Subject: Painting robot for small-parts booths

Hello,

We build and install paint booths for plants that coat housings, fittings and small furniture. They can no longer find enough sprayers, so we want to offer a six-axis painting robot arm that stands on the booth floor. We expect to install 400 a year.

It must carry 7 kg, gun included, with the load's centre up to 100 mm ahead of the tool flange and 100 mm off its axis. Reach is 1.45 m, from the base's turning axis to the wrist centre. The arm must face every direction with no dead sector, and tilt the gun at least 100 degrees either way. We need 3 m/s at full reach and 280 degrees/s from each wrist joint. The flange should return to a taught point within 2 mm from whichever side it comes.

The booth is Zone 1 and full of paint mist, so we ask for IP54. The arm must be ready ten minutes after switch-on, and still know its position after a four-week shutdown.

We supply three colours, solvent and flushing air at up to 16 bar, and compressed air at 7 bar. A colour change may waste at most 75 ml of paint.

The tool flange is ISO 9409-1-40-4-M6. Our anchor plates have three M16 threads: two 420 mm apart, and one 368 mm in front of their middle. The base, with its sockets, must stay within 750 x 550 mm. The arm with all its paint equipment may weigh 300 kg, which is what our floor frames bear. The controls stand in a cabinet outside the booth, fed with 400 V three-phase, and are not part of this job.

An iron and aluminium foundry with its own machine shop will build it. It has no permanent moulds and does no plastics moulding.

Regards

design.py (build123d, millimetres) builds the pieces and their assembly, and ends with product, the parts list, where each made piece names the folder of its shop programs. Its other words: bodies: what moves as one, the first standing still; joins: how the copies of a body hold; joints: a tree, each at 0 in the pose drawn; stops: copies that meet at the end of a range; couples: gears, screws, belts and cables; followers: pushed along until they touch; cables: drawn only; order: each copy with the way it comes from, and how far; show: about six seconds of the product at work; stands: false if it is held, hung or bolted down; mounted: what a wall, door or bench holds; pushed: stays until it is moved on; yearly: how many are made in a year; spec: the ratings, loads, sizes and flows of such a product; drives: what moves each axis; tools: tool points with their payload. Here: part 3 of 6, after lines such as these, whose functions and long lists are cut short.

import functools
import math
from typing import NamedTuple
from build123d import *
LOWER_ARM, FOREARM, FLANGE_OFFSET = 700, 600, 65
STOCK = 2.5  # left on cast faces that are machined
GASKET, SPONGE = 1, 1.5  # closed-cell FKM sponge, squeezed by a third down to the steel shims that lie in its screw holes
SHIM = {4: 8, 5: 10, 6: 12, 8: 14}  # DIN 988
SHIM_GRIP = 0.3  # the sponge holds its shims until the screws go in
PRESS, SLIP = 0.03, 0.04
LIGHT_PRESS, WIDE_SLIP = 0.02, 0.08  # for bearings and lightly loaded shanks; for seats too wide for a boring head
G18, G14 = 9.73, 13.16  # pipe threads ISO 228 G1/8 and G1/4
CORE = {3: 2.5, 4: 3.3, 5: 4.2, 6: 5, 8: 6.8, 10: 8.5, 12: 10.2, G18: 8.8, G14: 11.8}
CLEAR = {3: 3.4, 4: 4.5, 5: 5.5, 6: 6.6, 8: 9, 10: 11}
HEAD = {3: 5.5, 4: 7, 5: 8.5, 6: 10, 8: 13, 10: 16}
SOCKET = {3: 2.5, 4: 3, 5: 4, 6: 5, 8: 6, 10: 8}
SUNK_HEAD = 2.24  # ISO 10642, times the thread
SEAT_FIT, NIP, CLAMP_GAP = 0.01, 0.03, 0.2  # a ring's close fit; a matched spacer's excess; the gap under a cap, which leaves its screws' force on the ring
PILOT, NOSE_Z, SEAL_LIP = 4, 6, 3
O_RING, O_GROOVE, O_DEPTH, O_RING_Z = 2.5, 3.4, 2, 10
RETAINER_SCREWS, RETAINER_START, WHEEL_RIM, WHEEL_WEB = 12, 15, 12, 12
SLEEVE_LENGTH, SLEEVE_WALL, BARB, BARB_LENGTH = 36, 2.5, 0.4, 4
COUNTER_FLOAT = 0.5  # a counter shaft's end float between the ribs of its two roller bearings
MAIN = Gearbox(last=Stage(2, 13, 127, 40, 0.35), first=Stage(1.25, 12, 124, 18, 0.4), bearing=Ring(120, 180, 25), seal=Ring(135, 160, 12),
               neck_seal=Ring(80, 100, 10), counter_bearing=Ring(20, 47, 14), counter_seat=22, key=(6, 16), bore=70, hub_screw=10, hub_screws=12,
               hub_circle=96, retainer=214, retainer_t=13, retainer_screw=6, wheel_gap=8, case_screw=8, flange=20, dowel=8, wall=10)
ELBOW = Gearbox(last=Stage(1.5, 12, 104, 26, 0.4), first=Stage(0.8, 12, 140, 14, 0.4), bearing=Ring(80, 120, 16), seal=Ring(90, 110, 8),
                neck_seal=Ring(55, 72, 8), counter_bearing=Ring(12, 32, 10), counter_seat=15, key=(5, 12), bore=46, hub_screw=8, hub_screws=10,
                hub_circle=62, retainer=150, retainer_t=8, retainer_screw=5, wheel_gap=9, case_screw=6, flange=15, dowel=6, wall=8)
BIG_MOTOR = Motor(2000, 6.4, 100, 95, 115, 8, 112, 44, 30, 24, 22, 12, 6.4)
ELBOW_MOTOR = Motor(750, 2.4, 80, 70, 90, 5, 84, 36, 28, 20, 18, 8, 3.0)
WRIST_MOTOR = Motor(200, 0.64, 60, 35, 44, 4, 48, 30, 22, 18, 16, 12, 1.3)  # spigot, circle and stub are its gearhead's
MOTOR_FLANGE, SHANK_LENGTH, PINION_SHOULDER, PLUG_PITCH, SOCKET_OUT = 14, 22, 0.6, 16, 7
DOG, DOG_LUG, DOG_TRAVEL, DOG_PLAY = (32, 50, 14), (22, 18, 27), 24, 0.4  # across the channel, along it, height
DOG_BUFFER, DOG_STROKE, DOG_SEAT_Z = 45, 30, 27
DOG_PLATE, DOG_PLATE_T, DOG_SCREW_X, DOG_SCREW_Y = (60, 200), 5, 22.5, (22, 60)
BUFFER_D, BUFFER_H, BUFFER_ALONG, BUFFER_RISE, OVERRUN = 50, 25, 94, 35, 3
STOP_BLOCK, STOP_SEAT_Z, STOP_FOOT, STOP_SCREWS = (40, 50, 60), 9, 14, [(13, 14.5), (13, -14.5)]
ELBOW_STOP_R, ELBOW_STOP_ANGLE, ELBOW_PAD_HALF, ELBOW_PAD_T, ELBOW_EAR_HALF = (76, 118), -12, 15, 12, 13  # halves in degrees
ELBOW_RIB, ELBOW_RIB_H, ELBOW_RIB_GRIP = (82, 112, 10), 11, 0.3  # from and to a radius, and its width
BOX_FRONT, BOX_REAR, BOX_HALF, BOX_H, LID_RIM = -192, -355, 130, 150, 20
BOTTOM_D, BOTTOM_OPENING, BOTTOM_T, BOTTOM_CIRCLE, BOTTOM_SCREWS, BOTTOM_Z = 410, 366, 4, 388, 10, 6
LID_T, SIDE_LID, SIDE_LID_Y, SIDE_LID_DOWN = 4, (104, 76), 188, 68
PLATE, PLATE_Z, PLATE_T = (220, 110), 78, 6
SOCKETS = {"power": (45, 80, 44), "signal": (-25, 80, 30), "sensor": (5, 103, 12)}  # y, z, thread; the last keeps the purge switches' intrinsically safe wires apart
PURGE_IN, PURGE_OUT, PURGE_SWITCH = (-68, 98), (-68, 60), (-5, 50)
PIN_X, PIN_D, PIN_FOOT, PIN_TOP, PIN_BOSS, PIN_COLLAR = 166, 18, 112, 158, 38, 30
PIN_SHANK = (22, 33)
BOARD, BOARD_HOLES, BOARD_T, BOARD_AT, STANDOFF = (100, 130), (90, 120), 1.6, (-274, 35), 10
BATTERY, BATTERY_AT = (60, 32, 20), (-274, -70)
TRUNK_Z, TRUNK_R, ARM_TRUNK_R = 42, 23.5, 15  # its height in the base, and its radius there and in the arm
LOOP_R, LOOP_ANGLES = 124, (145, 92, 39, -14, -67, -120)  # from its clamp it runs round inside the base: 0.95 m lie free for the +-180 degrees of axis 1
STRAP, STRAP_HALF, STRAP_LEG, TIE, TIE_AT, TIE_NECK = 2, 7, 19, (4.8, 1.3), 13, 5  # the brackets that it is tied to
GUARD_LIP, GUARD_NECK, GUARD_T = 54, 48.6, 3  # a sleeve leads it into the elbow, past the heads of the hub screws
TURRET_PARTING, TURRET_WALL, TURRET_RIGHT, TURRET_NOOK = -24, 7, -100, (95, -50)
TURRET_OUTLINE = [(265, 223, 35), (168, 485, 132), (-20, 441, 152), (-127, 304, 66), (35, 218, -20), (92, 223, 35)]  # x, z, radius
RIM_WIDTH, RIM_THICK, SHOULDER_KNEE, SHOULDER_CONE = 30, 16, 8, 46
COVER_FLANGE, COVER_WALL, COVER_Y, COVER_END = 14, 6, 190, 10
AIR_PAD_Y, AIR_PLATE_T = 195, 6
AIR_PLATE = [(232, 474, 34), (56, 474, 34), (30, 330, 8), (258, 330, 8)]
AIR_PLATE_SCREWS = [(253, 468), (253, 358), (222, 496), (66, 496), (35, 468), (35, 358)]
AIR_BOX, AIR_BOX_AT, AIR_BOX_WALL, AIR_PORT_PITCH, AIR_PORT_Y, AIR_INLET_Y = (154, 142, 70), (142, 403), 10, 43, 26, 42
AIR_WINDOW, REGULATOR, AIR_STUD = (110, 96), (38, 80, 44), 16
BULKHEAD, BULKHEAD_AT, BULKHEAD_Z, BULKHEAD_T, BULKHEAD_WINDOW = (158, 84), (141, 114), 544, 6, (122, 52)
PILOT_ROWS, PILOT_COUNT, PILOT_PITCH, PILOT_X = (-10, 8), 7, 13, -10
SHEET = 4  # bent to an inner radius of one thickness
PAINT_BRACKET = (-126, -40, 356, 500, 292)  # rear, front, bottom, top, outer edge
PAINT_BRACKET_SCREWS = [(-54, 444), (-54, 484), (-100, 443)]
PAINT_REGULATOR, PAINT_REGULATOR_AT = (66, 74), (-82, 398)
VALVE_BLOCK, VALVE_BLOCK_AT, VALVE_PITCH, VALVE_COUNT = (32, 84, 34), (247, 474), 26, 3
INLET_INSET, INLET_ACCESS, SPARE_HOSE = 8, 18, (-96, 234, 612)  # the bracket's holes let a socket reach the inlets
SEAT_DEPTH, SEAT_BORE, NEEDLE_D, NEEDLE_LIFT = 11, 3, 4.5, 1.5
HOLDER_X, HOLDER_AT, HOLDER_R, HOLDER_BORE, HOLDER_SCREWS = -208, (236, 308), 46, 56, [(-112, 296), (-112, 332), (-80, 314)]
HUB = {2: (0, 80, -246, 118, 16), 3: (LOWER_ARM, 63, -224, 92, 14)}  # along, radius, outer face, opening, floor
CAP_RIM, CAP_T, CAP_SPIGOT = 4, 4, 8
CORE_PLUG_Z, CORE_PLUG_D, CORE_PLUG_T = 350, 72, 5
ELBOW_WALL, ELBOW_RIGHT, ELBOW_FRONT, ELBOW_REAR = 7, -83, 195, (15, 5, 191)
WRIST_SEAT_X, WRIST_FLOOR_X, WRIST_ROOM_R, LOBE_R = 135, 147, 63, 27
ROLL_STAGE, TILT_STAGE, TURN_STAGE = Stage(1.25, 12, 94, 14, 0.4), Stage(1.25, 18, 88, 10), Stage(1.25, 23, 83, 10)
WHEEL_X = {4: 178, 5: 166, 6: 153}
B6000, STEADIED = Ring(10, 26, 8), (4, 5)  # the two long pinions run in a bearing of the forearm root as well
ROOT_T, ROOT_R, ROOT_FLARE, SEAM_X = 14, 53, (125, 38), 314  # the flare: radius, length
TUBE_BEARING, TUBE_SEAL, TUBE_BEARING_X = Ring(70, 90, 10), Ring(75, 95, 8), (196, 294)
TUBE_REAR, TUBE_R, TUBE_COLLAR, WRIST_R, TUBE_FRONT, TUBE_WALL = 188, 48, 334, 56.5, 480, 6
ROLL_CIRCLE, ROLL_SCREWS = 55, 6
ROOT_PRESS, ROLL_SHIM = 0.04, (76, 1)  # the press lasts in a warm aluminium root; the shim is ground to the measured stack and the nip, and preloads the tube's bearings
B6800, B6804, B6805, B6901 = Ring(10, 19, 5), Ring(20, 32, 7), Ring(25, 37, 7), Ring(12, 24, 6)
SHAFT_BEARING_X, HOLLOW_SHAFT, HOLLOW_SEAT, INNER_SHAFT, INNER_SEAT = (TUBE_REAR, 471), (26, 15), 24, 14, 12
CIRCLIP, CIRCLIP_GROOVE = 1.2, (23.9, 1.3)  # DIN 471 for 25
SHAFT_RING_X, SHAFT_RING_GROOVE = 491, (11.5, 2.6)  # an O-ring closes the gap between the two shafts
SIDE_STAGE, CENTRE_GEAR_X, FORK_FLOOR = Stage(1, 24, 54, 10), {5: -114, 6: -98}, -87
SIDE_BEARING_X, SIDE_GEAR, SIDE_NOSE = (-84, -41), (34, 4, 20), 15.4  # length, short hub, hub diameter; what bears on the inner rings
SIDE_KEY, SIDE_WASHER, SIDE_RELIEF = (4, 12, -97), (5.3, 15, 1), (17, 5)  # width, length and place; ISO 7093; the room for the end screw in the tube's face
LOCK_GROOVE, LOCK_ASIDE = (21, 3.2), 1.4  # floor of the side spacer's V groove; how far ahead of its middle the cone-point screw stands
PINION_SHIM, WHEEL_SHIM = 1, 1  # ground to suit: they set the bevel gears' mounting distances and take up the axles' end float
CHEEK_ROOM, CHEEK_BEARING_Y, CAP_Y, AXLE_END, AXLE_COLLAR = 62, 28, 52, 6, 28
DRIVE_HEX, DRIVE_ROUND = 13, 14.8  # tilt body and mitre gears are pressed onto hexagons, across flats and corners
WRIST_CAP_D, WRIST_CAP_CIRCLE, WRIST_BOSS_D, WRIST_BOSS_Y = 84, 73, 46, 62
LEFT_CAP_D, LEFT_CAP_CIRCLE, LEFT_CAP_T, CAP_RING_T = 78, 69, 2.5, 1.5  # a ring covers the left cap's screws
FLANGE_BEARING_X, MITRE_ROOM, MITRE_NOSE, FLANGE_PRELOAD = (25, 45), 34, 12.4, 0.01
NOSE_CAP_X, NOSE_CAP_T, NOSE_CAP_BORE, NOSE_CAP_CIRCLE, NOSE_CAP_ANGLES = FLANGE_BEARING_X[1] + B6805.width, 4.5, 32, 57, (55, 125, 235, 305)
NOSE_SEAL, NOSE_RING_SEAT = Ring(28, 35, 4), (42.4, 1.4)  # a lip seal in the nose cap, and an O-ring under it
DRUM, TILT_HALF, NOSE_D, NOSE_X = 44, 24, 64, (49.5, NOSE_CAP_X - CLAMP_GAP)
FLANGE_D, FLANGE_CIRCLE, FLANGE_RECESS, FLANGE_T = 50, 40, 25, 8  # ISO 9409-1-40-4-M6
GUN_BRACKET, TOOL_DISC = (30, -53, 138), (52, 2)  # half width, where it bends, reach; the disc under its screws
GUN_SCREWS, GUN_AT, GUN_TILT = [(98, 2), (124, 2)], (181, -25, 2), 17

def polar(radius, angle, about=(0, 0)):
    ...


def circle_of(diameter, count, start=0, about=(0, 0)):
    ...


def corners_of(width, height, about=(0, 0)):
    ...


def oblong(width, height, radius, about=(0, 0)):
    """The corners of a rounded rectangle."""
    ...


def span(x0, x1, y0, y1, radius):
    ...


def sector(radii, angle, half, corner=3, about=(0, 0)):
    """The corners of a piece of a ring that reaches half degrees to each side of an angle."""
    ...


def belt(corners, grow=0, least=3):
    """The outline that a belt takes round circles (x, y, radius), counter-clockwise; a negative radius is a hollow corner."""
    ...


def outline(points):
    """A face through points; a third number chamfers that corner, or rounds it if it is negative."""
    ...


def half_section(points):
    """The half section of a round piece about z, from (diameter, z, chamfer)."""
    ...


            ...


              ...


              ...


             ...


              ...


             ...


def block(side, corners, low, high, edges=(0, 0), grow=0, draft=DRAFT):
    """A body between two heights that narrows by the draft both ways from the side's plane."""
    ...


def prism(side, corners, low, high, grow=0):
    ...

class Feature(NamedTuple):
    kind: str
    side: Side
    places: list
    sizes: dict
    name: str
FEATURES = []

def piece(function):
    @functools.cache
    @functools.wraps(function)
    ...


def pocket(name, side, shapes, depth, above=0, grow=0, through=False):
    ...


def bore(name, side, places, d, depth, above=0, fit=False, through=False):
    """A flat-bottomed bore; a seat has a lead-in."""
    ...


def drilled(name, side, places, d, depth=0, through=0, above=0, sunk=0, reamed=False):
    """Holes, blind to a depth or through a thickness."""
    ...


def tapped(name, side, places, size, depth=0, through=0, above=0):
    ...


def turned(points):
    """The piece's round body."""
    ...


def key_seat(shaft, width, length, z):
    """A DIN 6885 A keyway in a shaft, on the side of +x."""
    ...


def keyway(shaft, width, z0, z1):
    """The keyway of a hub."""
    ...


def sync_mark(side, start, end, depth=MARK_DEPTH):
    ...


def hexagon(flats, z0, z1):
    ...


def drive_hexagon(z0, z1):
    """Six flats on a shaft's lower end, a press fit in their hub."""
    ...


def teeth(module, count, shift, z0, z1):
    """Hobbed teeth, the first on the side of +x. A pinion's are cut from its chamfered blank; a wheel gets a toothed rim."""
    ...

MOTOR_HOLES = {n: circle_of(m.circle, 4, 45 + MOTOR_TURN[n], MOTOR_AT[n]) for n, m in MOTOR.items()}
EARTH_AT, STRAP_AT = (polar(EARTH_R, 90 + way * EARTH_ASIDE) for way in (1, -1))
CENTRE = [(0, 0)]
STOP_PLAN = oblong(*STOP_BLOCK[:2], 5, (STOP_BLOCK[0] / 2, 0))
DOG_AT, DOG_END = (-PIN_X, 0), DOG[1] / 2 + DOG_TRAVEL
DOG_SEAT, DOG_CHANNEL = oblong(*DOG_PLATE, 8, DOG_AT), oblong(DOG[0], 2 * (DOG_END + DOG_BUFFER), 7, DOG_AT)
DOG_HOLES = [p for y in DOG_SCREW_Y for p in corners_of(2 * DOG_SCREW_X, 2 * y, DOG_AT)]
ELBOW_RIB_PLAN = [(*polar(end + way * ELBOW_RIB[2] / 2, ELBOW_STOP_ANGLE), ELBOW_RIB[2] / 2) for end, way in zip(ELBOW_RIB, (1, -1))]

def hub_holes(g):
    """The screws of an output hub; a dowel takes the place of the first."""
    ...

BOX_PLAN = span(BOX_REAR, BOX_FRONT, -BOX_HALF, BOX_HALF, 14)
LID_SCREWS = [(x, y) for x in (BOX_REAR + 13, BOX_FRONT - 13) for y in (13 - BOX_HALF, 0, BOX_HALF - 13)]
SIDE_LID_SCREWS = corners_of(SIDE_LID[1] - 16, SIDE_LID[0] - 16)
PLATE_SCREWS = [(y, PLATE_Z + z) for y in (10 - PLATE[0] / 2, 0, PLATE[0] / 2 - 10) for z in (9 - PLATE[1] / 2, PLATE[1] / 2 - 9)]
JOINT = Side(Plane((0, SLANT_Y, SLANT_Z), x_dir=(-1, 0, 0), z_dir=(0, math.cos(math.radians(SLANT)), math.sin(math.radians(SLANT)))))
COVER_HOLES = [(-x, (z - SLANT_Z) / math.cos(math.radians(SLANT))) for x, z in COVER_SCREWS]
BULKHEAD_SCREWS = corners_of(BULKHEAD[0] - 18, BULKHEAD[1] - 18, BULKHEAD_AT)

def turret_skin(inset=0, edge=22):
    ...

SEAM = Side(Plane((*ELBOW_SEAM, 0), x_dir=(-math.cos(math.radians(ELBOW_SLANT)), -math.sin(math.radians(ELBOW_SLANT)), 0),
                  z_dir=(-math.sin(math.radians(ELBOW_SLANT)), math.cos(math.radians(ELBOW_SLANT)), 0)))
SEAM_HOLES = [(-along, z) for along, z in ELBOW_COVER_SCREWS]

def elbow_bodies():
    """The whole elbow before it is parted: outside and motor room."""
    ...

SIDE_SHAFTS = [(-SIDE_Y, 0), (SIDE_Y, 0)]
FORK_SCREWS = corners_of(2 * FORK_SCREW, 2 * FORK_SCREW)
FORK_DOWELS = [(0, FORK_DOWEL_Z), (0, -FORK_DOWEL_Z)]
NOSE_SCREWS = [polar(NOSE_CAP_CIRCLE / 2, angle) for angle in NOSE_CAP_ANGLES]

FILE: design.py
# ======== Turned pieces of the main gearboxes, drawn at their heights in the gearbox ========

def wheel_hollows(g):
    """The forged hollows on both sides of a main wheel's web: diameters and depth."""
    return g.seal.bore + 10, g.last.wheel_tip - 2 * WHEEL_RIM - 4.5 * g.last.module, (g.last.width - WHEEL_WEB) / 2


@piece
def make_wheel(g):
    hub, neck, tip = g.bearing.bore, g.neck_seal.bore, g.last.wheel_tip
    low, high, (inner, outer, deep), (screws, dowel) = g.teeth_z, g.teeth_z + g.last.width, wheel_hollows(g), hub_holes(g)
    shoulder, way, ledge = g.seal.bore - 1, g.bore + 3 * BARB, g.neck_z - SLEEVE_LENGTH + BARB_LENGTH
    with BuildPart() as wheel:
        turned([(way, 0, 0.8), (hub, 0, 0.8), (hub, O_RING_Z), (hub - 2 * O_DEPTH, O_RING_Z), (hub - 2 * O_DEPTH, O_RING_Z + O_GROOVE), (hub, O_RING_Z + O_GROOVE),
                (hub, g.joint_z), (shoulder, g.joint_z, 0.5), (shoulder, low, -1), (tip, low), (tip, high), (neck, high, -2), (neck, g.neck_z, 1), (g.bore, g.neck_z, 0.8),
                (g.bore, ledge), (way, ledge)])
        for face, way in ((low, 1), (high, -1)):
            revolve(half_section([(inner, face - way * STOCK), (inner + 0.2 * deep + 0.5, face + way * deep, -4), (outer - 0.2 * deep - 0.5, face + way * deep, -4), (outer, face - way * STOCK)]), Axis.Z, mode=Mode.SUBTRACT)
        tapped("hub screws", under(0), screws, g.hub_screw, 2.3 * g.hub_screw)
        drilled("dowel", under(0), dowel, g.dowel, 2 * g.dowel, reamed=True)
        teeth(g.last.module, g.last.wheel, -g.last.shift, low, high)
    return wheel.part


@piece
def make_counter_shaft(g):
    journal, seat, tip, b = g.counter_bearing.bore + LIGHT_PRESS, g.counter_seat, g.last.pinion_tip, g.counter_bearing.width
    shoulder = g.floor_z - COUNTER_FLOAT
    with BuildPart() as shaft:
        turned([(0, g.joint_z - b), (journal, g.joint_z - b, 0.8), (journal, g.joint_z), (seat, g.joint_z), (seat, g.teeth_z - 2), (tip, g.teeth_z - 2, 0.5), (tip, g.first_z, 0.5),
                (seat, g.first_z), (seat, shoulder, 0.3), (journal, shoulder), (journal, shoulder + b, 0.8), (0, shoulder + b)])
        key_seat(seat, *g.key, g.first_z + g.first.width / 2 + 1)
        teeth(g.last.module, g.last.pinion, g.last.shift, g.teeth_z - 2, g.first_z)
    return shaft.part


def spur_wheel(stage, count, shift, seat, key, low, lightening=0):
    """A plain wheel that is keyed and pressed onto its shaft."""
    tip, high = stage.module * (count + 2 + 2 * shift), low + stage.width
    with BuildPart() as wheel:
        turned([(seat - PRESS, low, 0.6), (tip, low), (tip, high), (seat - PRESS, high, 0.6)])
        if lightening:
            drilled("lightening holes", top(high), circle_of(round(tip * 0.58), 6, 30), lightening, through=stage.width)
        keyway(seat, key, low, high)
        teeth(stage.module, count, shift, low, high)
    return wheel.part


@piece
def make_first_wheel(g):
    return spur_wheel(g.first, g.first.wheel, -g.first.shift, g.counter_seat, g.key[0], g.first_z, 25 if g is MAIN else 18)


def shank_pinion(stage, shank, reach, end=0, press=LIGHT_PRESS):
    """A pinion whose teeth end at -reach and whose shank is pressed into a stub that ends at z = 0. A journal may run on to -end."""
    journal = B6000.bore - SEAT_FIT
    nose = [(0, -end), (journal, -end, 1), (journal, -reach)] if end else [(0, -reach)]
    high = min(stage.width + 3 - reach, 0)
    body = [(stage.pinion_tip, high, 0.3), (shank + PINION_SHOULDER, high), (shank + PINION_SHOULDER, 0)] if high else [(stage.pinion_tip, 0, 0.3)]
    with BuildPart() as pinion:
        turned([*nose, (stage.pinion_tip, -reach, 1), *body, (shank + press, 0), (shank + press, SHANK_LENGTH, 0.8), (0, SHANK_LENGTH)])
        teeth(stage.module, stage.pinion, stage.shift, -reach, high)
    return pinion.part


@piece
def make_motor_pinion(g, motor, press):
    return shank_pinion(g.first, motor.shank, g.first.width + 3, press=press)


@piece
def make_retainer(g):
    """Its land bears on the split outer ring alone."""
    inside, land, low, high = (g.bearing.bore + g.bearing.outside) / 2 + 8, g.bearing.outside - 2, g.joint_z, g.joint_z + g.retainer_t
    with BuildPart() as ring:
        turned([(inside, low, 0.5), (land, low), (land, low + CLAMP_GAP), (g.retainer, low + CLAMP_GAP, 0.5), (g.retainer, high, 0.5), (inside, high, 0.5)])
        drilled("screw holes", top(high), circle_of(g.retainer_circle, RETAINER_SCREWS, RETAINER_START), CLEAR[g.retainer_screw], through=high - low, sunk=SUNK_HEAD * g.retainer_screw)
    return ring.part


@piece
def make_seal_track(g):
    """It is ground to the measured stack and the nip, so that the hub screws clamp it and the bearing's inner ring before the hub bottoms."""
    high = g.bearing_z + NIP
    with BuildPart() as ring:
        turned([(g.bearing.bore + SLIP, PILOT, 0.5), (g.seal.bore, PILOT, 0.5), (g.seal.bore, high, 1), (g.bearing.bore + SLIP, high, 1)])
    return ring.part


@piece
def make_cable_sleeve(g):
    """Its barb snaps behind a ledge in the wheel's bore."""
    inside, outside, low = g.bore - 2 * SLEEVE_WALL, g.bore - WIDE_SLIP, g.neck_z - SLEEVE_LENGTH
    barb, catch = g.bore + 2 * BARB, low + BARB_LENGTH - 0.2
    with BuildPart() as sleeve:
        turned([(inside, low, 0.5), (outside - 1, low), (barb, catch - 0.8), (barb, catch), (outside, catch), (outside, g.neck_z),
                (g.bore + 7, g.neck_z), (g.bore + 7, g.neck_z + 3, 0.5), (inside, g.neck_z + 3, -2)])
    return sleeve.part


@piece
def make_cable_guard():
    """It lines the arm's hub and the elbow wheel up to the cable sleeve. Its barb snaps behind the hub's floor, and its lip is rounded."""
    g, seat = ELBOW, -HUB[3][4]
    inside, outside, barb = g.bore - 2 * SLEEVE_WALL, g.bore - WIDE_SLIP, g.bore + 2 * BARB
    lip, end = seat - g.hub_screw - 0.5, g.neck_z - SLEEVE_LENGTH - 0.5
    with BuildPart() as guard:
        turned([(inside, lip - GUARD_T, -4), (GUARD_LIP, lip - GUARD_T, -1.5), (GUARD_LIP, lip), (GUARD_NECK, lip), (GUARD_NECK, seat), (outside, seat), (outside, 0.2),
                (barb, 0.2), (barb, 1), (outside, BARB_LENGTH), (outside, end, 0.8), (inside, end, 0.5)])
    return guard.part


def make_main_wheel(): return make_wheel(MAIN)
def make_main_counter_shaft(): return make_counter_shaft(MAIN)
def make_main_counter_wheel(): return make_first_wheel(MAIN)
def make_main_pinion(): return make_motor_pinion(MAIN, BIG_MOTOR, PRESS)
def make_main_retainer(): return make_retainer(MAIN)
def make_main_seal_track(): return make_seal_track(MAIN)
def make_main_cable_sleeve(): return make_cable_sleeve(MAIN)
def make_elbow_wheel(): return make_wheel(ELBOW)
def make_elbow_counter_shaft(): return make_counter_shaft(ELBOW)
def make_elbow_counter_wheel(): return make_first_wheel(ELBOW)
def make_elbow_pinion(): return make_motor_pinion(ELBOW, ELBOW_MOTOR, LIGHT_PRESS)
def make_elbow_retainer(): return make_retainer(ELBOW)
def make_elbow_seal_track(): return make_seal_track(ELBOW)
def make_elbow_cable_sleeve(): return make_cable_sleeve(ELBOW)


@piece
def make_stop_pin():
    height, shank, length = PIN_TOP - PIN_FOOT, PIN_SHANK[0] + 2 * LIGHT_PRESS, PIN_SHANK[1]
    with BuildPart() as pin:
        turned([(0, -length), (shank, -length, 1), (shank, 0), (PIN_COLLAR, 0), (PIN_COLLAR, 2), (PIN_D, 8, -6), (PIN_D, height, 1), (0, height)])
    return pin.part


DOG_PLAN, DOG_LUG_PLAN = oblong(DOG[0] - DOG_PLAY, DOG[1], 3), oblong(*DOG_LUG[:2], 3)


@piece
def make_stop_dog():
    """It slides on z = 0, and its lug hangs toward +z."""
    with BuildPart() as dog:
        add(prism(under(0), DOG_PLAN, 0, DOG[2] - DOG_PLAY))
        add(prism(top(0), DOG_LUG_PLAN, 0, DOG_LUG[2]))
    return dog.part


@piece
def make_dog_plate():
    slot = oblong(DOG_LUG[0] + 1, DOG_LUG[1] + 2 * (DOG_TRAVEL + DOG_STROKE), 3, DOG_AT)
    with BuildPart() as plate:
        flat(Face(belt(DOG_SEAT), [belt(slot)]), DOG_PLATE_T)
        sunk_holes(DOG_HOLES, 6, DOG_PLATE_T)
    return plate.part


@piece
def make_elbow_buffer():
    """Polyurethane of 90 Shore A, stretched over its rib."""
    with BuildPart() as pad:
        flat(Face(belt(sector(ELBOW_STOP_R, ELBOW_STOP_ANGLE, ELBOW_PAD_HALF)), [belt(ELBOW_RIB_PLAN, -ELBOW_RIB_GRIP)]), ELBOW_PAD_T)
    return pad.part


@piece
def make_stop_block():
    """Its buffer stands on the face at x = 0."""
    height = STOP_BLOCK[2]
    with BuildPart() as stop:
        add(prism(top(0), STOP_PLAN, 0, height))
        chamfer(stop.faces().sort_by(Axis.Z)[-1].edges(), 1)
        bore("counterbores", top(height), STOP_SCREWS, HEAD[10] + 1, height - STOP_FOOT)
        drilled("screw holes", under(0), STOP_SCREWS, CLEAR[10], through=STOP_FOOT)
        tapped("buffer", rear(0), [(0, BUFFER_RISE)], 8, 11)
    return stop.part


@piece
def make_hub_cap(axis):
    """It is levered off at the chamfer under its rim."""
    seat = HUB[axis][3] + 3 * PRESS
    with BuildPart() as cap:
        turned([(0, CAP_T), (seat + 2 * CAP_RIM, CAP_T, -2), (seat + 2 * CAP_RIM, 0, 1.2), (seat, 0), (seat, -CAP_SPIGOT, 0.8), (seat - 8, -CAP_SPIGOT, 0.5), (seat - 8, 0, -1), (0, 0)])
    return cap.part


def make_shoulder_cap(): return make_hub_cap(2)
def make_elbow_cap(): return make_hub_cap(3)


@piece
def make_core_plug():
    with BuildPart() as plug:
        turned([(0, 0), (CORE_PLUG_D + 3 * PRESS, 0, 0.6), (CORE_PLUG_D + 3 * PRESS, CORE_PLUG_T, 1), (0, CORE_PLUG_T)])
    return plug.part


# ======== Forearm and wrist; round pieces are drawn along z, at their distance from axis 3 or from the wrist centre ========

TUBE_BORE = [(33, TUBE_REAR - STOCK - 1), (33, TUBE_REAR + 22), (56, TUBE_REAR + 36, -6), (56, SEAM_X + 8, -6), (2 * (TUBE_R - TUBE_WALL), SEAM_X + 30, -6),
             (2 * (TUBE_R - TUBE_WALL), TUBE_FRONT - 40, -8), (33, TUBE_FRONT - 16), (33, TUBE_FRONT + STOCK + 1)]  # as cored


@piece
def make_forearm_tube():
    """Its angular contact bearings stand back to back. Their inner rings have the lightest of press fits, so that the roll wheel's screws draw them to their preload."""
    (rear_x, front_x), seat, shoulder = TUBE_BEARING_X, TUBE_BEARING.bore + SEAT_FIT, TUBE_BEARING_X[1] + TUBE_BEARING.width
    near, far = SHAFT_BEARING_X[0] + B6805.width, SHAFT_BEARING_X[1]
    with BuildPart() as tube:
        turned([(B6805.outside, TUBE_REAR, 0.5), (seat, TUBE_REAR, 0.8), (seat, rear_x + 12), (seat - 1, rear_x + 14), (seat - 1, front_x - 4), (seat, front_x - 2), (seat, shoulder), (TUBE_SEAL.bore, shoulder, 0.8),
                (TUBE_SEAL.bore, SEAM_X + 1), (2 * ROOT_R - 1, SEAM_X + 1, 0.6), (2 * ROOT_R - 2, TUBE_COLLAR - 4, -6), (2 * TUBE_R + 1, TUBE_COLLAR, -6), (2 * TUBE_R, TUBE_FRONT - 42, -50),
                (2 * WRIST_R, TUBE_FRONT - 12, -12), (2 * WRIST_R, TUBE_FRONT, 0.8), (B6805.outside, TUBE_FRONT, 0.5), (B6805.outside, far), (33, far), (33, near), (B6805.outside, near)])
        revolve(half_section([(0, TUBE_BORE[0][1]), *TUBE_BORE, (0, TUBE_BORE[-1][1])]), Axis.Z, mode=Mode.SUBTRACT)
        tapped("wheel screws", under(TUBE_REAR), circle_of(ROLL_CIRCLE, ROLL_SCREWS), 5, 12)
        tapped("fork screws", top(TUBE_FRONT), FORK_SCREWS, 6, 12)
        drilled("dowels", top(TUBE_FRONT), FORK_DOWELS, 6, 10, reamed=True)
        bore("end screw reliefs", top(TUBE_FRONT), SIDE_SHAFTS, *SIDE_RELIEF)
        sync_mark(rear(0.4 - ROOT_R), (0, SEAM_X + 1), (0, SEAM_X + 6), 1.5)
    return tube.part


@piece
def make_roll_wheel():
    low, high, seat, tip = WHEEL_X[4], WHEEL_X[4] + ROLL_STAGE.width, TUBE_BEARING.bore + WIDE_SLIP, ROLL_STAGE.wheel_tip
    screws, lip, end = circle_of(ROLL_CIRCLE, ROLL_SCREWS), ROLL_SHIM[0], TUBE_BEARING_X[0] - ROLL_SHIM[1]
    with BuildPart() as wheel:
        turned([(35, low, 0.5), (tip, low), (tip, high), (lip, high), (lip, end), (seat, end, 0.5), (seat, TUBE_REAR), (35, TUBE_REAR)])
        drilled("screw holes", under(low), screws, CLEAR[5], through=TUBE_REAR - low)
        bore("counterbores", under(low), screws, 10, 5.5)
        teeth(ROLL_STAGE.module, ROLL_STAGE.wheel, -ROLL_STAGE.shift, low, high)
    return wheel.part


STUB_X = WRIST_SEAT_X + WRIST_MOTOR.stub_length
WRIST_GEARING = {4: ROLL_STAGE, 5: TILT_STAGE, 6: TURN_STAGE}


@piece
def make_wrist_pinion(axis):
    stage = WRIST_GEARING[axis]
    return shank_pinion(stage, WRIST_MOTOR.shank, WHEEL_X[axis] + stage.width + 1.5 - STUB_X, ELBOW_FRONT + B6000.width - STUB_X if axis in STEADIED else 0)


def make_roll_pinion(): return make_wrist_pinion(4)
def make_tilt_pinion(): return make_wrist_pinion(5)
def make_turn_pinion(): return make_wrist_pinion(6)


@piece
def make_tilt_wheel():
    return spur_wheel(TILT_STAGE, TILT_STAGE.wheel, 0, HOLLOW_SEAT, 5, WHEEL_X[5], 20)


@piece
def make_turn_wheel():
    return spur_wheel(TURN_STAGE, TURN_STAGE.wheel, 0, INNER_SEAT, 4, WHEEL_X[6], 20)

@piece
def make_tilt_centre_gear():
    return spur_wheel(SIDE_STAGE, SIDE_STAGE.wheel, 0, HOLLOW_SEAT, 5, FOREARM + CENTRE_GEAR_X[5])


@piece
def make_turn_centre_gear():
    return spur_wheel(SIDE_STAGE, SIDE_STAGE.wheel, 0, INNER_SEAT, 4, FOREARM + CENTRE_GEAR_X[6])


SHAFT_KEY = 8
KEY_X = {n: (WHEEL_X[n] + WRIST_GEARING[n].width / 2, FOREARM + CENTRE_GEAR_X[n] + SIDE_STAGE.width / 2) for n in (5, 6)}
CIRCLIP_X = (SHAFT_BEARING_X[0] - CIRCLIP, SHAFT_BEARING_X[1] + B6805.width)


@piece
def make_hollow_shaft():
    (outside, inside), journal, (root, wide) = HOLLOW_SHAFT, B6805.bore, CIRCLIP_GROOVE
    wheel, gear, near, far = WHEEL_X[5], FOREARM + CENTRE_GEAR_X[5], SHAFT_BEARING_X[0], SHAFT_BEARING_X[1] + B6805.width
    end = gear + SIDE_STAGE.width + 1
    with BuildPart() as shaft:
        turned([(inside, wheel - 1), (HOLLOW_SEAT, wheel - 1, 0.6), (HOLLOW_SEAT, wheel + TILT_STAGE.width), (journal, wheel + TILT_STAGE.width), (journal, near - wide), (root, near - wide), (root, near),
                (journal, near), (journal, near + B6805.width), (outside, near + B6805.width), (outside, far - B6805.width), (journal, far - B6805.width), (journal, far), (root, far), (root, far + wide),
                (journal, far + wide), (journal, gear), (HOLLOW_SEAT, gear), (HOLLOW_SEAT, end, 0.6), (inside + 1, end), (inside, end - 2)])
        for z in KEY_X[5]:
            key_seat(HOLLOW_SEAT, 5, SHAFT_KEY, z)
    return shaft.part


@piece
def make_inner_shaft():
    near, far, journal = WRIST_FLOOR_X, FOREARM + FORK_FLOOR, B6800.bore
    wheel, gear, (root, wide) = WHEEL_X[6] + TURN_STAGE.width, FOREARM + CENTRE_GEAR_X[6], SHAFT_RING_GROOVE
    with BuildPart() as shaft:
        turned([(0, near - B6800.width), (journal, near - B6800.width, 0.6), (journal, near), (INNER_SEAT, near, 0.3), (INNER_SEAT, wheel), (INNER_SHAFT, wheel),
                (INNER_SHAFT, SHAFT_RING_X), (root, SHAFT_RING_X), (root, SHAFT_RING_X + wide), (INNER_SHAFT, SHAFT_RING_X + wide), (INNER_SHAFT, gear), (INNER_SEAT, gear),
                (INNER_SEAT, far, 0.3), (journal, far), (journal, far + B6800.width, 0.6), (0, far + B6800.width)])
        for z in KEY_X[6]:
            key_seat(INNER_SEAT, 4, SHAFT_KEY, z)
    return shaft.part


@piece
def make_side_gear():
    """Drawn about its middle; it goes on one way round for axis 5 and the other for axis 6. The shaft's end screw clamps it against the inner rings."""
    (length, short, hub), seat, tip = SIDE_GEAR, B6901.bore - SEAT_FIT, SIDE_STAGE.pinion_tip
    end, high = length / 2, length / 2 - short
    low = high - SIDE_STAGE.width
    with BuildPart() as gear:
        turned([(seat, -end, 0.5), (SIDE_NOSE, -end), (SIDE_NOSE, 1 - end), (hub, 1 - end), (hub, low), (tip, low), (tip, high), (hub, high), (hub, end - 1), (SIDE_NOSE, end - 1),
                (SIDE_NOSE, end), (seat, end, 0.5)])
        keyway(B6901.bore, SIDE_KEY[0], -end, end)
        teeth(SIDE_STAGE.module, SIDE_STAGE.pinion, 0, low, high)
    return gear.part


SIDE_GAP = SIDE_BEARING_X[1] - SIDE_BEARING_X[0] - B6901.width


@piece
def make_side_spacer():
    """It lies between two outer rings. A cone-point screw on the front flank of its groove wedges the whole set against the end of its seat."""
    inside, outside, half, (root, floor) = 18, B6901.outside - SLIP, SIDE_GAP / 2, LOCK_GROOVE
    mouth = floor + outside - root
    with BuildPart() as spacer:
        turned([(inside, -half, 0.3), (outside, -half, 0.5), (outside, -mouth / 2), (root, -floor / 2), (root, floor / 2), (outside, mouth / 2), (outside, half, 0.5), (inside, half, 0.3)])
    return spacer.part


@piece
def make_side_sleeve():
    """It lies between the inner rings, and is faced until the clamped pair turns without end float."""
    inside, half = B6901.bore + 0.2, SIDE_GAP / 2
    with BuildPart() as sleeve:
        turned([(inside, -half, 0.3), (SIDE_NOSE, -half, 0.3), (SIDE_NOSE, half, 0.3), (inside, half, 0.3)])
    return sleeve.part


FLANGE_GAP = FLANGE_BEARING_X[1] - FLANGE_BEARING_X[0] - B6805.width


@piece
def make_outer_spacer():
    """It is faced with the inner spacer as a pair. The flange's angular contact bearings are ground flush and stand back to back, so its excess is their preload."""
    outside, length = B6805.outside - SLIP, FLANGE_GAP + FLANGE_PRELOAD
    with BuildPart() as spacer:
        turned([(30.5, 0, 0.3), (outside, 0, 0.5), (outside, length, 0.5), (30.5, length, 0.3)])
    return spacer.part


@piece
def make_nose_cap():
    """It clamps the outer rings of the flange's bearings in the tilt body, and holds the flange's seal."""
    seat, floor = NOSE_SEAL.outside, NOSE_CAP_T - NOSE_SEAL.width
    with BuildPart() as cap:
        turned([(NOSE_CAP_BORE, 0), (NOSE_D, 0, 0.3), (NOSE_D, NOSE_CAP_T, 0.5), (seat, NOSE_CAP_T, 0.4), (seat, floor), (NOSE_CAP_BORE, floor)])
        drilled("screw holes", top(NOSE_CAP_T), NOSE_SCREWS, CLEAR[3], through=NOSE_CAP_T)
        sync_mark(top(NOSE_CAP_T), (0, -FLANGE_D / 2 - 2), (0, -NOSE_D / 2 - 1), 1)
    return cap.part


@piece
def make_inner_spacer():
    with BuildPart() as spacer:
        turned([(B6805.bore + 0.1, 0, 0.3), (28.5, 0, 0.3), (28.5, FLANGE_GAP, 0.3), (B6805.bore + 0.1, FLANGE_GAP, 0.3)])
    return spacer.part


BEVEL_KEY = (6, 12, CAP_Y - 9.5)  # width, length, middle
BEVEL_HUB = (CHEEK_BEARING_Y + B6804.width + WHEEL_SHIM, CAP_Y - 3, CAP_Y - 1)  # front, seat of the axle's collar, back


@piece
def make_wrist_axle():
    seat, journal, collar, shoulder, end = B6804.bore + SEAT_FIT, B6805.bore + SEAT_FIT, BEVEL_HUB[1], CAP_Y - WHEEL_SHIM, CAP_Y + B6805.width
    with BuildPart() as axle:
        turned([(0, AXLE_END), (DRIVE_ROUND, AXLE_END, 1.2), (DRIVE_ROUND, TILT_HALF), (seat, TILT_HALF, 0.6), (seat, collar), (AXLE_COLLAR, collar), (AXLE_COLLAR, shoulder),
                (journal, shoulder), (journal, end, 0.5), (0, end)])
        drive_hexagon(AXLE_END, TILT_HALF)
        key_seat(B6804.bore, *BEVEL_KEY)
        tapped("puller thread", top(end), CENTRE, 8, 12)
    return axle.part


def cap_pocket(inner):
    """The inside of a wrist cap, from its axis out to its face."""
    floor = CAP_Y + B6805.width
    return [(0, floor + 1), (B6805.outside - 4, floor + 1), (B6805.outside - 4, floor), (B6805.outside, floor), (B6805.outside, inner, 0.4)]


def cap_boss(face):
    return [(WRIST_BOSS_D + 3, face, -1), (WRIST_BOSS_D, WRIST_BOSS_Y, -1), (WRIST_BOSS_D - 9, WRIST_BOSS_Y), (WRIST_BOSS_D - 10, WRIST_BOSS_Y - 0.5), (0, WRIST_BOSS_Y - 0.5)]


@piece
def make_left_wrist_cap():
    """Six screws take the thrust of the cross axle's gears."""
    pilot, face = CHEEK_ROOM - SLIP, CAP_Y + 1 + LEFT_CAP_T
    (boss, *_), *crown = cap_boss(face)
    with BuildPart() as cap:
        turned([*cap_pocket(CAP_Y - 0.5), (pilot, CAP_Y - 0.5, 0.3), (pilot, CAP_Y + 1), (LEFT_CAP_D, CAP_Y + 1), (LEFT_CAP_D, face, 0.3), (boss, face), (boss, face + CAP_RING_T), *crown])
        drilled("screw holes", top(face), circle_of(LEFT_CAP_CIRCLE, 6, 30), CLEAR[3], through=LEFT_CAP_T, sunk=SUNK_HEAD * 3)
    return cap.part


@piece
def make_cap_ring():
    """It is pressed onto the left cap's boss, and keeps paint out of the screws' sockets."""
    inside = cap_boss(0)[0][0] - 2 * PRESS
    with BuildPart() as ring:
        turned([(inside, 0, 0.3), (LEFT_CAP_D + 0.6, 0), (LEFT_CAP_D + 0.6, CAP_RING_T, 0.8), (inside, CAP_RING_T)])
    return ring.part


@piece
def make_right_wrist_cap():
    pilot, face = CHEEK_ROOM - SLIP, CAP_Y + 5
    with BuildPart() as cap:
        turned([*cap_pocket(CAP_Y - 0.5), (pilot, CAP_Y - 0.5, 0.3), (pilot, CAP_Y + 1), (WRIST_CAP_D, CAP_Y + 1), (WRIST_CAP_D, face, 0.8), *cap_boss(face)])
        drilled("screw holes", top(face), circle_of(WRIST_CAP_CIRCLE, 6, 30), CLEAR[4], through=4, sunk=SUNK_HEAD * 4)
    return cap.part


FLANGE_SCREWS = circle_of(FLANGE_CIRCLE, 4, 45)
FLANGE_PIN = [(0, FLANGE_CIRCLE / 2)]


@piece
def make_tool_flange():
    """ISO 9409-1-40-4-M6."""
    seat, neck, shoulder, back = B6805.bore + SEAT_FIT, NOSE_SEAL.bore, FLANGE_BEARING_X[1] + B6805.width, FLANGE_OFFSET - FLANGE_T
    with BuildPart() as flange:
        turned([(0, MITRE_NOSE + 0.5), (DRIVE_ROUND, MITRE_NOSE + 0.5, 1.2), (DRIVE_ROUND, FLANGE_BEARING_X[0] + 0.5), (seat, FLANGE_BEARING_X[0] + 0.5, 0.5), (seat, shoulder), (neck, shoulder, 0.4), (neck, back),
                (FLANGE_D, back, 0.5), (FLANGE_D, FLANGE_OFFSET, 0.5), (FLANGE_RECESS, FLANGE_OFFSET, 0.5), (FLANGE_RECESS, FLANGE_OFFSET - 4), (0, FLANGE_OFFSET - 4)])
        tapped("tool screws", top(FLANGE_OFFSET), FLANGE_SCREWS, 6, through=FLANGE_T)
        drilled("tool pin", top(FLANGE_OFFSET), FLANGE_PIN, 6, through=FLANGE_T, reamed=True)
        tapped("gear screw", under(MITRE_NOSE + 0.5), CENTRE, 6, 12)
        drive_hexagon(MITRE_NOSE + 0.5, FLANGE_BEARING_X[0] + 0.5)
        sync_mark(top(FLANGE_OFFSET), (0, -FLANGE_D / 2 - 0.8), (0, -FLANGE_D / 2 - 3), FLANGE_T + 0.3)
    return flange.part


# ======== Plates, brackets and gaskets ========

def flat(face, thickness, holes=()):
    """A cut blank with round holes (places, diameter)."""
    with BuildSketch() as blank:
        add(face)
        for places, d in holes:
            with Locations(*places):
                Circle(d / 2, mode=Mode.SUBTRACT)
    FEATURES.append(Feature("blank", top(0), [blank.sketch.face()], dict(thickness=thickness), "blank"))
    extrude(blank.sketch, thickness, dir=(0, 0, 1))


def gasket(outer, inner, places, screw):
    with BuildPart() as cut:
        flat(Face(belt(outer), [belt(inner)]), SPONGE, [(places, SHIM[screw] - SHIM_GRIP)])
    return cut.part


def sunk_holes(places, size, thickness):
    drilled("countersunk holes", top(thickness), places, CLEAR[size], through=thickness, sunk=SUNK_HEAD * size)


BOTTOM_HOLES = circle_of(BOTTOM_CIRCLE, BOTTOM_SCREWS, 18)
TRUNK_CLAMP = polar(LOOP_R, LOOP_ANGLES[0])
BOARD_POSTS = corners_of(*BOARD_HOLES, BOARD_AT)
BATTERY_SCREWS = [(BATTERY_AT[0] + way * (BATTERY[0] / 2 + 6), BATTERY_AT[1]) for way in (1, -1)]
AIR_BOX_SCREWS = corners_of(AIR_BOX[0] - 12, AIR_BOX[1] - 12, AIR_BOX_AT)
AIR_PORTS = [AIR_BOX_AT[0] + k * AIR_PORT_PITCH for k in (1, 0, -1)]
PILOT_PORTS = [(BULKHEAD_AT[0] + PILOT_X + (k - (PILOT_COUNT - 1) / 2) * PILOT_PITCH, BULKHEAD_AT[1] + y) for y in PILOT_ROWS for k in range(PILOT_COUNT)]
SUPPLY_PORT = (BULKHEAD_AT[0] + 46, BULKHEAD_AT[1] - 1)
SOLENOID_SCREWS = [(BULKHEAD_AT[0] + 46, BULKHEAD_AT[1] + 15), (BULKHEAD_AT[0] - 55, BULKHEAD_AT[1] - 1)]


@piece
def make_bottom_plate():
    with BuildPart() as plate:
        flat(Face(belt([(0, 0, BOTTOM_D / 2)])), BOTTOM_T)
        sunk_holes([*BOTTOM_HOLES, (TRUNK_CLAMP[0], -TRUNK_CLAMP[1])], 5, BOTTOM_T)
    return plate.part


@piece
def make_box_lid():
    with BuildPart() as lid:
        flat(Face(belt(BOX_PLAN, 1)), LID_T, [(LID_SCREWS, CLEAR[5])])
        tapped("board and battery", top(LID_T), BOARD_POSTS + BATTERY_SCREWS, 3, through=LID_T)
    return lid.part


@piece
def make_lid_gasket():
    return gasket(BOX_PLAN, span(BOX_REAR + LID_RIM + 2, BOX_FRONT - LID_RIM - 2, LID_RIM + 2 - BOX_HALF, BOX_HALF - LID_RIM - 2, 3), LID_SCREWS, 5)


@piece
def make_bottom_gasket():
    return gasket([(0, 0, BOTTOM_D / 2)], [(0, 0, BOTTOM_OPENING / 2 + 1)], BOTTOM_HOLES, 5)


@piece
def make_connector_gasket():
    return gasket(oblong(*PLATE, 8, (0, PLATE_Z)), oblong(PLATE[0] - 38, PLATE[1] - 36, 10, (0, PLATE_Z)), PLATE_SCREWS, 5)


@piece
def make_side_gasket():
    return gasket(oblong(SIDE_LID[1], SIDE_LID[0], 8), oblong(SIDE_LID[1] - 32, SIDE_LID[0] - 32, 10), SIDE_LID_SCREWS, 4)


@piece
def make_air_gasket():
    return gasket(AIR_PLATE, oblong(*AIR_WINDOW, 10, AIR_BOX_AT), AIR_PLATE_SCREWS, 5)


@piece
def make_bulkhead_gasket():
    return gasket(oblong(*BULKHEAD, 10, BULKHEAD_AT), oblong(*BULKHEAD_WINDOW, 10, BULKHEAD_AT), BULKHEAD_SCREWS, 5)


@piece
def make_connector_plate():
    with BuildPart() as plate:
        flat(Face(belt(oblong(*PLATE, 8, (0, PLATE_Z)))), PLATE_T, [(PLATE_SCREWS, 6), *(([(y, z)], d + 0.5) for y, z, d in SOCKETS.values())])
        tapped("purge ports", top(PLATE_T), [PURGE_IN, PURGE_OUT], G14, through=PLATE_T)
        tapped("pressure switch", top(PLATE_T), [PURGE_SWITCH], G18, through=PLATE_T)
    return plate.part


@piece
def make_side_lid():
    with BuildPart() as lid:
        flat(Face(belt(oblong(SIDE_LID[1], SIDE_LID[0], 8))), SHEET, [(SIDE_LID_SCREWS, CLEAR[4])])
    return lid.part


def joint_face(bodies, side):
    """The face on which a cover lies, laid flat."""
    outside, core = bodies
    sheet = side.plane * Face.make_rect(1600, 1600)
    cut = (sheet & outside) - core
    return side.plane.to_local_coords(cut.faces().sort_by(SortBy.AREA)[-1])


@piece
def make_turret_gasket():
    with BuildPart() as cut:
        opening = block(left(TURRET_PARTING), TURRET_OUTLINE, 0, 290, grow=-RIM_WIDTH + 3) - [prism(JOINT, [(*p, 11.5)], -5, 5) for p in COVER_HOLES]
        flat(joint_face((turret_skin(1), opening), JOINT), SPONGE, [(COVER_HOLES, SHIM[8] - SHIM_GRIP)])
    return cut.part


@piece
def make_elbow_gasket():
    skin, room = elbow_bodies()
    with BuildPart() as cut:
        flat(joint_face((skin, [room, prism(SEAM, span(-200, 1, -200, 200, 5), -5, 5)]), SEAM), SPONGE, [(SEAM_HOLES, SHIM[6] - SHIM_GRIP)])
    return cut.part


@piece
def make_air_plate():
    with BuildPart() as plate:
        flat(Face(belt(AIR_PLATE), [belt(oblong(*AIR_WINDOW, 10, AIR_BOX_AT))]), AIR_PLATE_T, [(AIR_PLATE_SCREWS, 6)])
        sunk_holes(AIR_BOX_SCREWS, 4, AIR_PLATE_T)
    return plate.part


@piece
def make_air_box():
    """It stands on y = 0, open toward the plate."""
    (width, height, depth), (x, z) = AIR_BOX, AIR_BOX_AT
    with BuildPart() as box:
        add(prism(left(0), oblong(width, height, 4, AIR_BOX_AT), 0, depth))
        chamfer(box.faces().sort_by(Axis.Y)[-1].edges(), 1)
        pocket("room", right(0), [oblong(width - 2 * AIR_BOX_WALL, height - 2 * AIR_BOX_WALL, 8.5, AIR_BOX_AT)], depth - AIR_BOX_WALL - 4)
        tapped("plate screws", right(0), AIR_BOX_SCREWS, 4, 10)
        tapped("regulator screws", right(depth - AIR_BOX_WALL - 4), [(p, z + way * 30) for p in AIR_PORTS for way in (1, -1)], 4, 9)
        for side, y in ((top(z + height / 2), AIR_PORT_Y), (under(z - height / 2), AIR_INLET_Y)):
            tapped("air ports", side, [(p, y) for p in AIR_PORTS], G14, through=AIR_BOX_WALL)
    return box.part


@piece
def make_bulkhead_plate():
    with BuildPart() as plate:
        flat(Face(belt(oblong(*BULKHEAD, 10, BULKHEAD_AT))), BULKHEAD_T, [(BULKHEAD_SCREWS, 6)])
        tapped("pilot ports", top(BULKHEAD_T), PILOT_PORTS, 5, through=BULKHEAD_T)
        tapped("supply port", top(BULKHEAD_T), [SUPPLY_PORT], G18, through=BULKHEAD_T)
        sunk_holes(SOLENOID_SCREWS, 3, BULKHEAD_T)
    return plate.part


def bent(lying, standing, at, holes=(), standing_holes=(), sheet=SHEET):
    """An angle of sheet. One leg lies on z = 0 and ends at the bend; the other stands up, outside at x = at, and is drawn by (y, z)."""
    bend = 2 * sheet
    extrude(lying, sheet, dir=(0, 0, 1))
    extrude(front(at).plane * standing, sheet, dir=(1, 0, 0))
    y0, y1 = (pick(v.Y for v in lying.vertices() if abs(v.X - at - bend) < 1e-6) for pick in (min, max))
    revolve(Plane.XY.offset(bend) * outline([(at, y0), (at + sheet, y0), (at + sheet, y1), (at, y1)]), Axis((at + bend, 0, bend), (0, -1, 0)), 90)
    for side, group in ((top(sheet), holes), (front(at + sheet), standing_holes)):
        for places, d in group:
            add([spot * Solid.make_cylinder(d / 2, sheet, Plane.XY.offset(-sheet)) for spot in side.spots(places)], mode=Mode.SUBTRACT)
    FEATURES.append(Feature("bent", top(0), [lying, standing], dict(at=at, sheet=sheet, holes=holes, standing_holes=standing_holes), "blank"))


def down(points):
    """Places (x, z) on the turret's left side, for a piece that lies on it with its z outward."""
    return [(x, -z, *rest) for x, z, *rest in points]


REGULATOR_SCREWS = [(PAINT_REGULATOR_AT[0], PAINT_REGULATOR_AT[1] + way * 18) for way in (1, -1)]
VALVE_Y = [VALVE_BLOCK_AT[0] + (k - 1) * VALVE_PITCH for k in range(VALVE_COUNT)]
REAR_INLETS = [(y, VALVE_BLOCK_AT[1] + VALVE_BLOCK[2] / 2 - INLET_INSET) for y in VALVE_Y]
LOWER_INLETS = [(PAINT_BRACKET[0] + SHEET + VALVE_BLOCK[0] - INLET_INSET, y) for y in VALVE_Y]
BLOCK_SCREWS = [(VALVE_BLOCK_AT[0] + way * VALVE_PITCH / 2, VALVE_BLOCK_AT[1] - 10) for way in (1, -1)]
HOLDER_BOLTS = circle_of(HOLDER_BORE + 18, 3, 0, HOLDER_AT)
BEND = 2 * SHEET


@piece
def make_paint_bracket():
    back, ahead, low, high, edge = PAINT_BRACKET
    shelf = VALVE_BLOCK_AT[1] - 24
    with BuildPart() as bracket:
        bent(outline(down([(back + BEND, shelf), (back + BEND, high), (ahead, high, -10), (ahead, low, -10), (back + BEND + 2, low, -10), (back + BEND + 2, shelf - 4)])),
             outline([(-high, BEND), (-shelf, BEND), (-shelf, edge - COVER_Y, -8), (-high, edge - COVER_Y, -8)]), back,
             [(down(PAINT_BRACKET_SCREWS), CLEAR[6])], [([(-z, y - COVER_Y) for y, z in places], d) for places, d in ((BLOCK_SCREWS, CLEAR[5]), (REAR_INLETS, INLET_ACCESS))])
        drilled("regulator screws", under(0), down(REGULATOR_SCREWS), CLEAR[4], through=SHEET, sunk=SUNK_HEAD * 4)
    return bracket.part


@piece
def make_conduit_bracket():
    (y, z), reach, low = HOLDER_AT, HOLDER_AT[0] - COVER_Y + HOLDER_R, HOLDER_AT[1] - 70
    with BuildPart() as bracket:
        bent(outline(down([(HOLDER_X + BEND, low), (HOLDER_X + BEND, z + HOLDER_R), (-135, z + 38), (-66, z + 38, -12), (-66, z - 24, -12), (-182, z - 24, -6), (-182, low, -6)])),
             outline([(-z - HOLDER_R, BEND), (-low, BEND), (-low, 18), (HOLDER_R - z - 6, reach, 6 - HOLDER_R), (-z - HOLDER_R, reach, 1 - HOLDER_R)]), HOLDER_X,
             [(down(HOLDER_SCREWS), CLEAR[6])], [([(-z, y - COVER_Y)], HOLDER_BORE), ([(-b, a - COVER_Y) for a, b in HOLDER_BOLTS], CLEAR[5])])
    return bracket.part


@piece
def make_gun_bracket():
    half, at, reach = GUN_BRACKET
    with BuildPart() as bracket:
        bent(outline([(at + BEND, -half), (half, -half, 1 - half), (half, half, 1 - half), (at + BEND, half)]),
             outline([(-half, BEND), (half, BEND), (half - 6, reach * 0.4), (14, reach, -6), (-12, reach, -6)]), at,
             [(FLANGE_SCREWS, CLEAR[6]), ([*FLANGE_PIN, (0, -FLANGE_CIRCLE / 2)], 6.1)], [([(z, x) for x, z in GUN_SCREWS], CLEAR[5]), ([(0, 34), (1, 62)], 12)])
    return bracket.part


@piece
def make_tool_disc():
    with BuildPart() as disc:
        flat(Face(belt([(0, 0, TOOL_DISC[0] / 2)])), TOOL_DISC[1], [(FLANGE_SCREWS, CLEAR[6]), (circle_of(FLANGE_CIRCLE, 2, 90), 6.1)])
    return disc.part


STRAP_SCREW = {1: MOTOR_HOLES[1][0], 2: STRAP_AT, 3: MOTOR_HOLES[3][3]}
STRAP_R = {1: TRUNK_R, 2: ARM_TRUNK_R, 3: ARM_TRUNK_R}


@piece
def make_harness_bracket(axis):
    """It reaches from a screw to the harness, which runs along z; a tie lies in the notches of its leg."""
    at, hole, size = STRAP_R[axis], math.hypot(*STRAP_SCREW[axis]), BIG_MOTOR.screw if axis == 1 else 5
    eye, (low, high) = CLEAR[size] / 2 + 2.3, (TIE_AT + way * (TIE[0] + 1) / 2 for way in (-1, 1))
    edge = [(STRAP_HALF, 2 * STRAP), (STRAP_HALF, low), (TIE_NECK, low), (TIE_NECK, high), (STRAP_HALF, high), (STRAP_HALF, STRAP_LEG, -1.5)]
    with BuildPart() as bracket:
        bent(outline([(at + 2 * STRAP, -STRAP_HALF), (at + 14, -eye), (hole + eye, -eye, 0.5 - eye), (hole + eye, eye, 0.5 - eye), (at + 14, eye), (at + 2 * STRAP, STRAP_HALF)]),
             outline([*edge, *((-y, *rest) for y, *rest in reversed(edge))]), at, [([(hole, 0)], CLEAR[size])], sheet=STRAP)
    return bracket.part


def make_turret_harness_bracket(): return make_harness_bracket(1)
def make_arm_harness_bracket(): return make_harness_bracket(2)
def make_elbow_harness_bracket(): return make_harness_bracket(3)

@piece
def make_valve_block():
    """The colour changer's manifold. Each paint comes into a pocket of its own; the valve's needle shuts the hole in the pocket's floor, which leads to the gallery and the regulator."""
    (thick, length, height), (y, z), x = VALVE_BLOCK, VALVE_BLOCK_AT, PAINT_BRACKET[0] + SHEET
    ports, middle = [(x + thick / 2, p) for p in VALVE_Y], x + thick / 2
    with BuildPart() as manifold:
        add(prism(front(x), oblong(length, height, 2, VALVE_BLOCK_AT), 0, thick))
        tapped("outlet", left(y + length / 2), [(middle, z)], G18, 7)
        drilled("gallery", left(y + length / 2), [(middle, z)], 6, length - 12)
        for side, places in ((top(z + height / 2), ports), (front(x + thick), [(p, z) for p in VALVE_Y])):
            tapped("valve threads", side, places, G18, 7)
            bore("valve seats", side, places, CORE[G18], SEAT_DEPTH)
            drilled("valve ways", side, places, SEAT_BORE, 16)
        for side, places in ((rear(x), REAR_INLETS), (under(z - height / 2), LOWER_INLETS)):
            tapped("paint inlets", side, places, 5, 6)
            drilled("inlet ways", side, places, 2.5, 13.5)
        tapped("bracket screws", rear(x), BLOCK_SCREWS, 5, 9)
    return manifold.part


@piece
def make_measurement_board():
    with BuildPart() as board:
        with BuildSketch():
            Rectangle(*BOARD)
            with Locations(*corners_of(*BOARD_HOLES)):
                Circle(1.6, mode=Mode.SUBTRACT)
        extrude(amount=BOARD_T)
    return board.part


# ======== Bought pieces ========

@functools.cache
def make_round(*points):
    with BuildPart() as part:
        revolve(half_section(points), Axis.Z)
    return part.part


@functools.cache
def make_screw(size, length, kind="ISO4762"):
    tip = [(0, -length), (size / 4, -length), (size, 3 * size / 8 - length)] if kind == "ISO4027" else [(0, -length), (size, -length, min(0.12 * size, 0.6))]
    head, height, key = {"ISO4762": ([(size, 0), (HEAD[size], 0), (HEAD[size], size, size / 10)], size, SOCKET[size]),
                         "ISO10642": ([(size, -0.62 * size), (SUNK_HEAD * size, 0)], 0, 0.62 * size), "ISO4027": ([(size, 0)], 0, size / 2)}[kind]
    with BuildPart() as screw:
        revolve(half_section([*tip, *head, (0, height)]), Axis.Z)
        add(hexagon(key, height - 0.55 * size, height), mode=Mode.SUBTRACT)
    return screw.part


def make_dowel(d, length):
    return make_round((0, 0), (d, 0, d / 10), (d, length, d / 10), (0, length))


def make_washer(inside, outside, thickness):
    return make_round((inside, 0), (outside, 0), (outside, thickness), (inside, thickness))


def make_inner_ring(b):
    return make_washer(b.bore, b.bore + 0.32 * (b.outside - b.bore), b.width)


def make_outer_ring(b):
    inside = b.bore + 0.32 * (b.outside - b.bore) + 0.6
    return make_round((inside, 0), (b.outside, 0, 0.3), (b.outside, b.width, 0.3), (inside, b.width))


def make_roller_ring(b, outer):
    pitch, half, middle = (b.bore + b.outside) / 2 - 1, b.width * 0.27, b.width / 2
    if outer:
        return make_round((pitch + 0.5, 0), (b.outside, 0, 0.8), (b.outside, b.width, 0.8), (pitch + 0.5, b.width), (pitch + 0.5, middle + half), (pitch + 0.5 + 2 * half, middle), (pitch + 0.5, middle - half))
    return make_round((b.bore, 0, 0.8), (pitch - 0.5, 0), (pitch - 0.5, middle - half), (pitch, middle - half), (pitch + 2 * half, middle), (pitch, middle + half), (pitch - 0.5, middle + half),
                      (pitch - 0.5, b.width), (b.bore, b.width, 0.8))


def make_seal(s):
    """A rotary shaft seal, open to the oil at +z."""
    return make_round((s.bore + 3, 0), (s.outside, 0, 0.5), (s.outside, s.width, 0.5), (s.outside - 4, s.width), (s.outside - 4, 2), (s.bore + 6, 2), (s.bore + 6, s.width - 1.5),
                      (s.bore + 2, s.width - 1.5), (s.bore, s.width - 3), (s.bore, s.width - 3.5), (s.bore + 3, 2.5))


def make_slim_seal(s):
    """A sealing ring with one lip and no spring, open to the grease at +z."""
    return make_round((s.bore + 2, 0), (s.outside, 0, 0.3), (s.outside, s.width, 0.3), (s.outside - 2, s.width), (s.outside - 2, 1.2), (s.bore + 3, 1.2), (s.bore + 1.4, s.width - 1),
                      (s.bore, s.width - 1), (s.bore, s.width - 1.5))
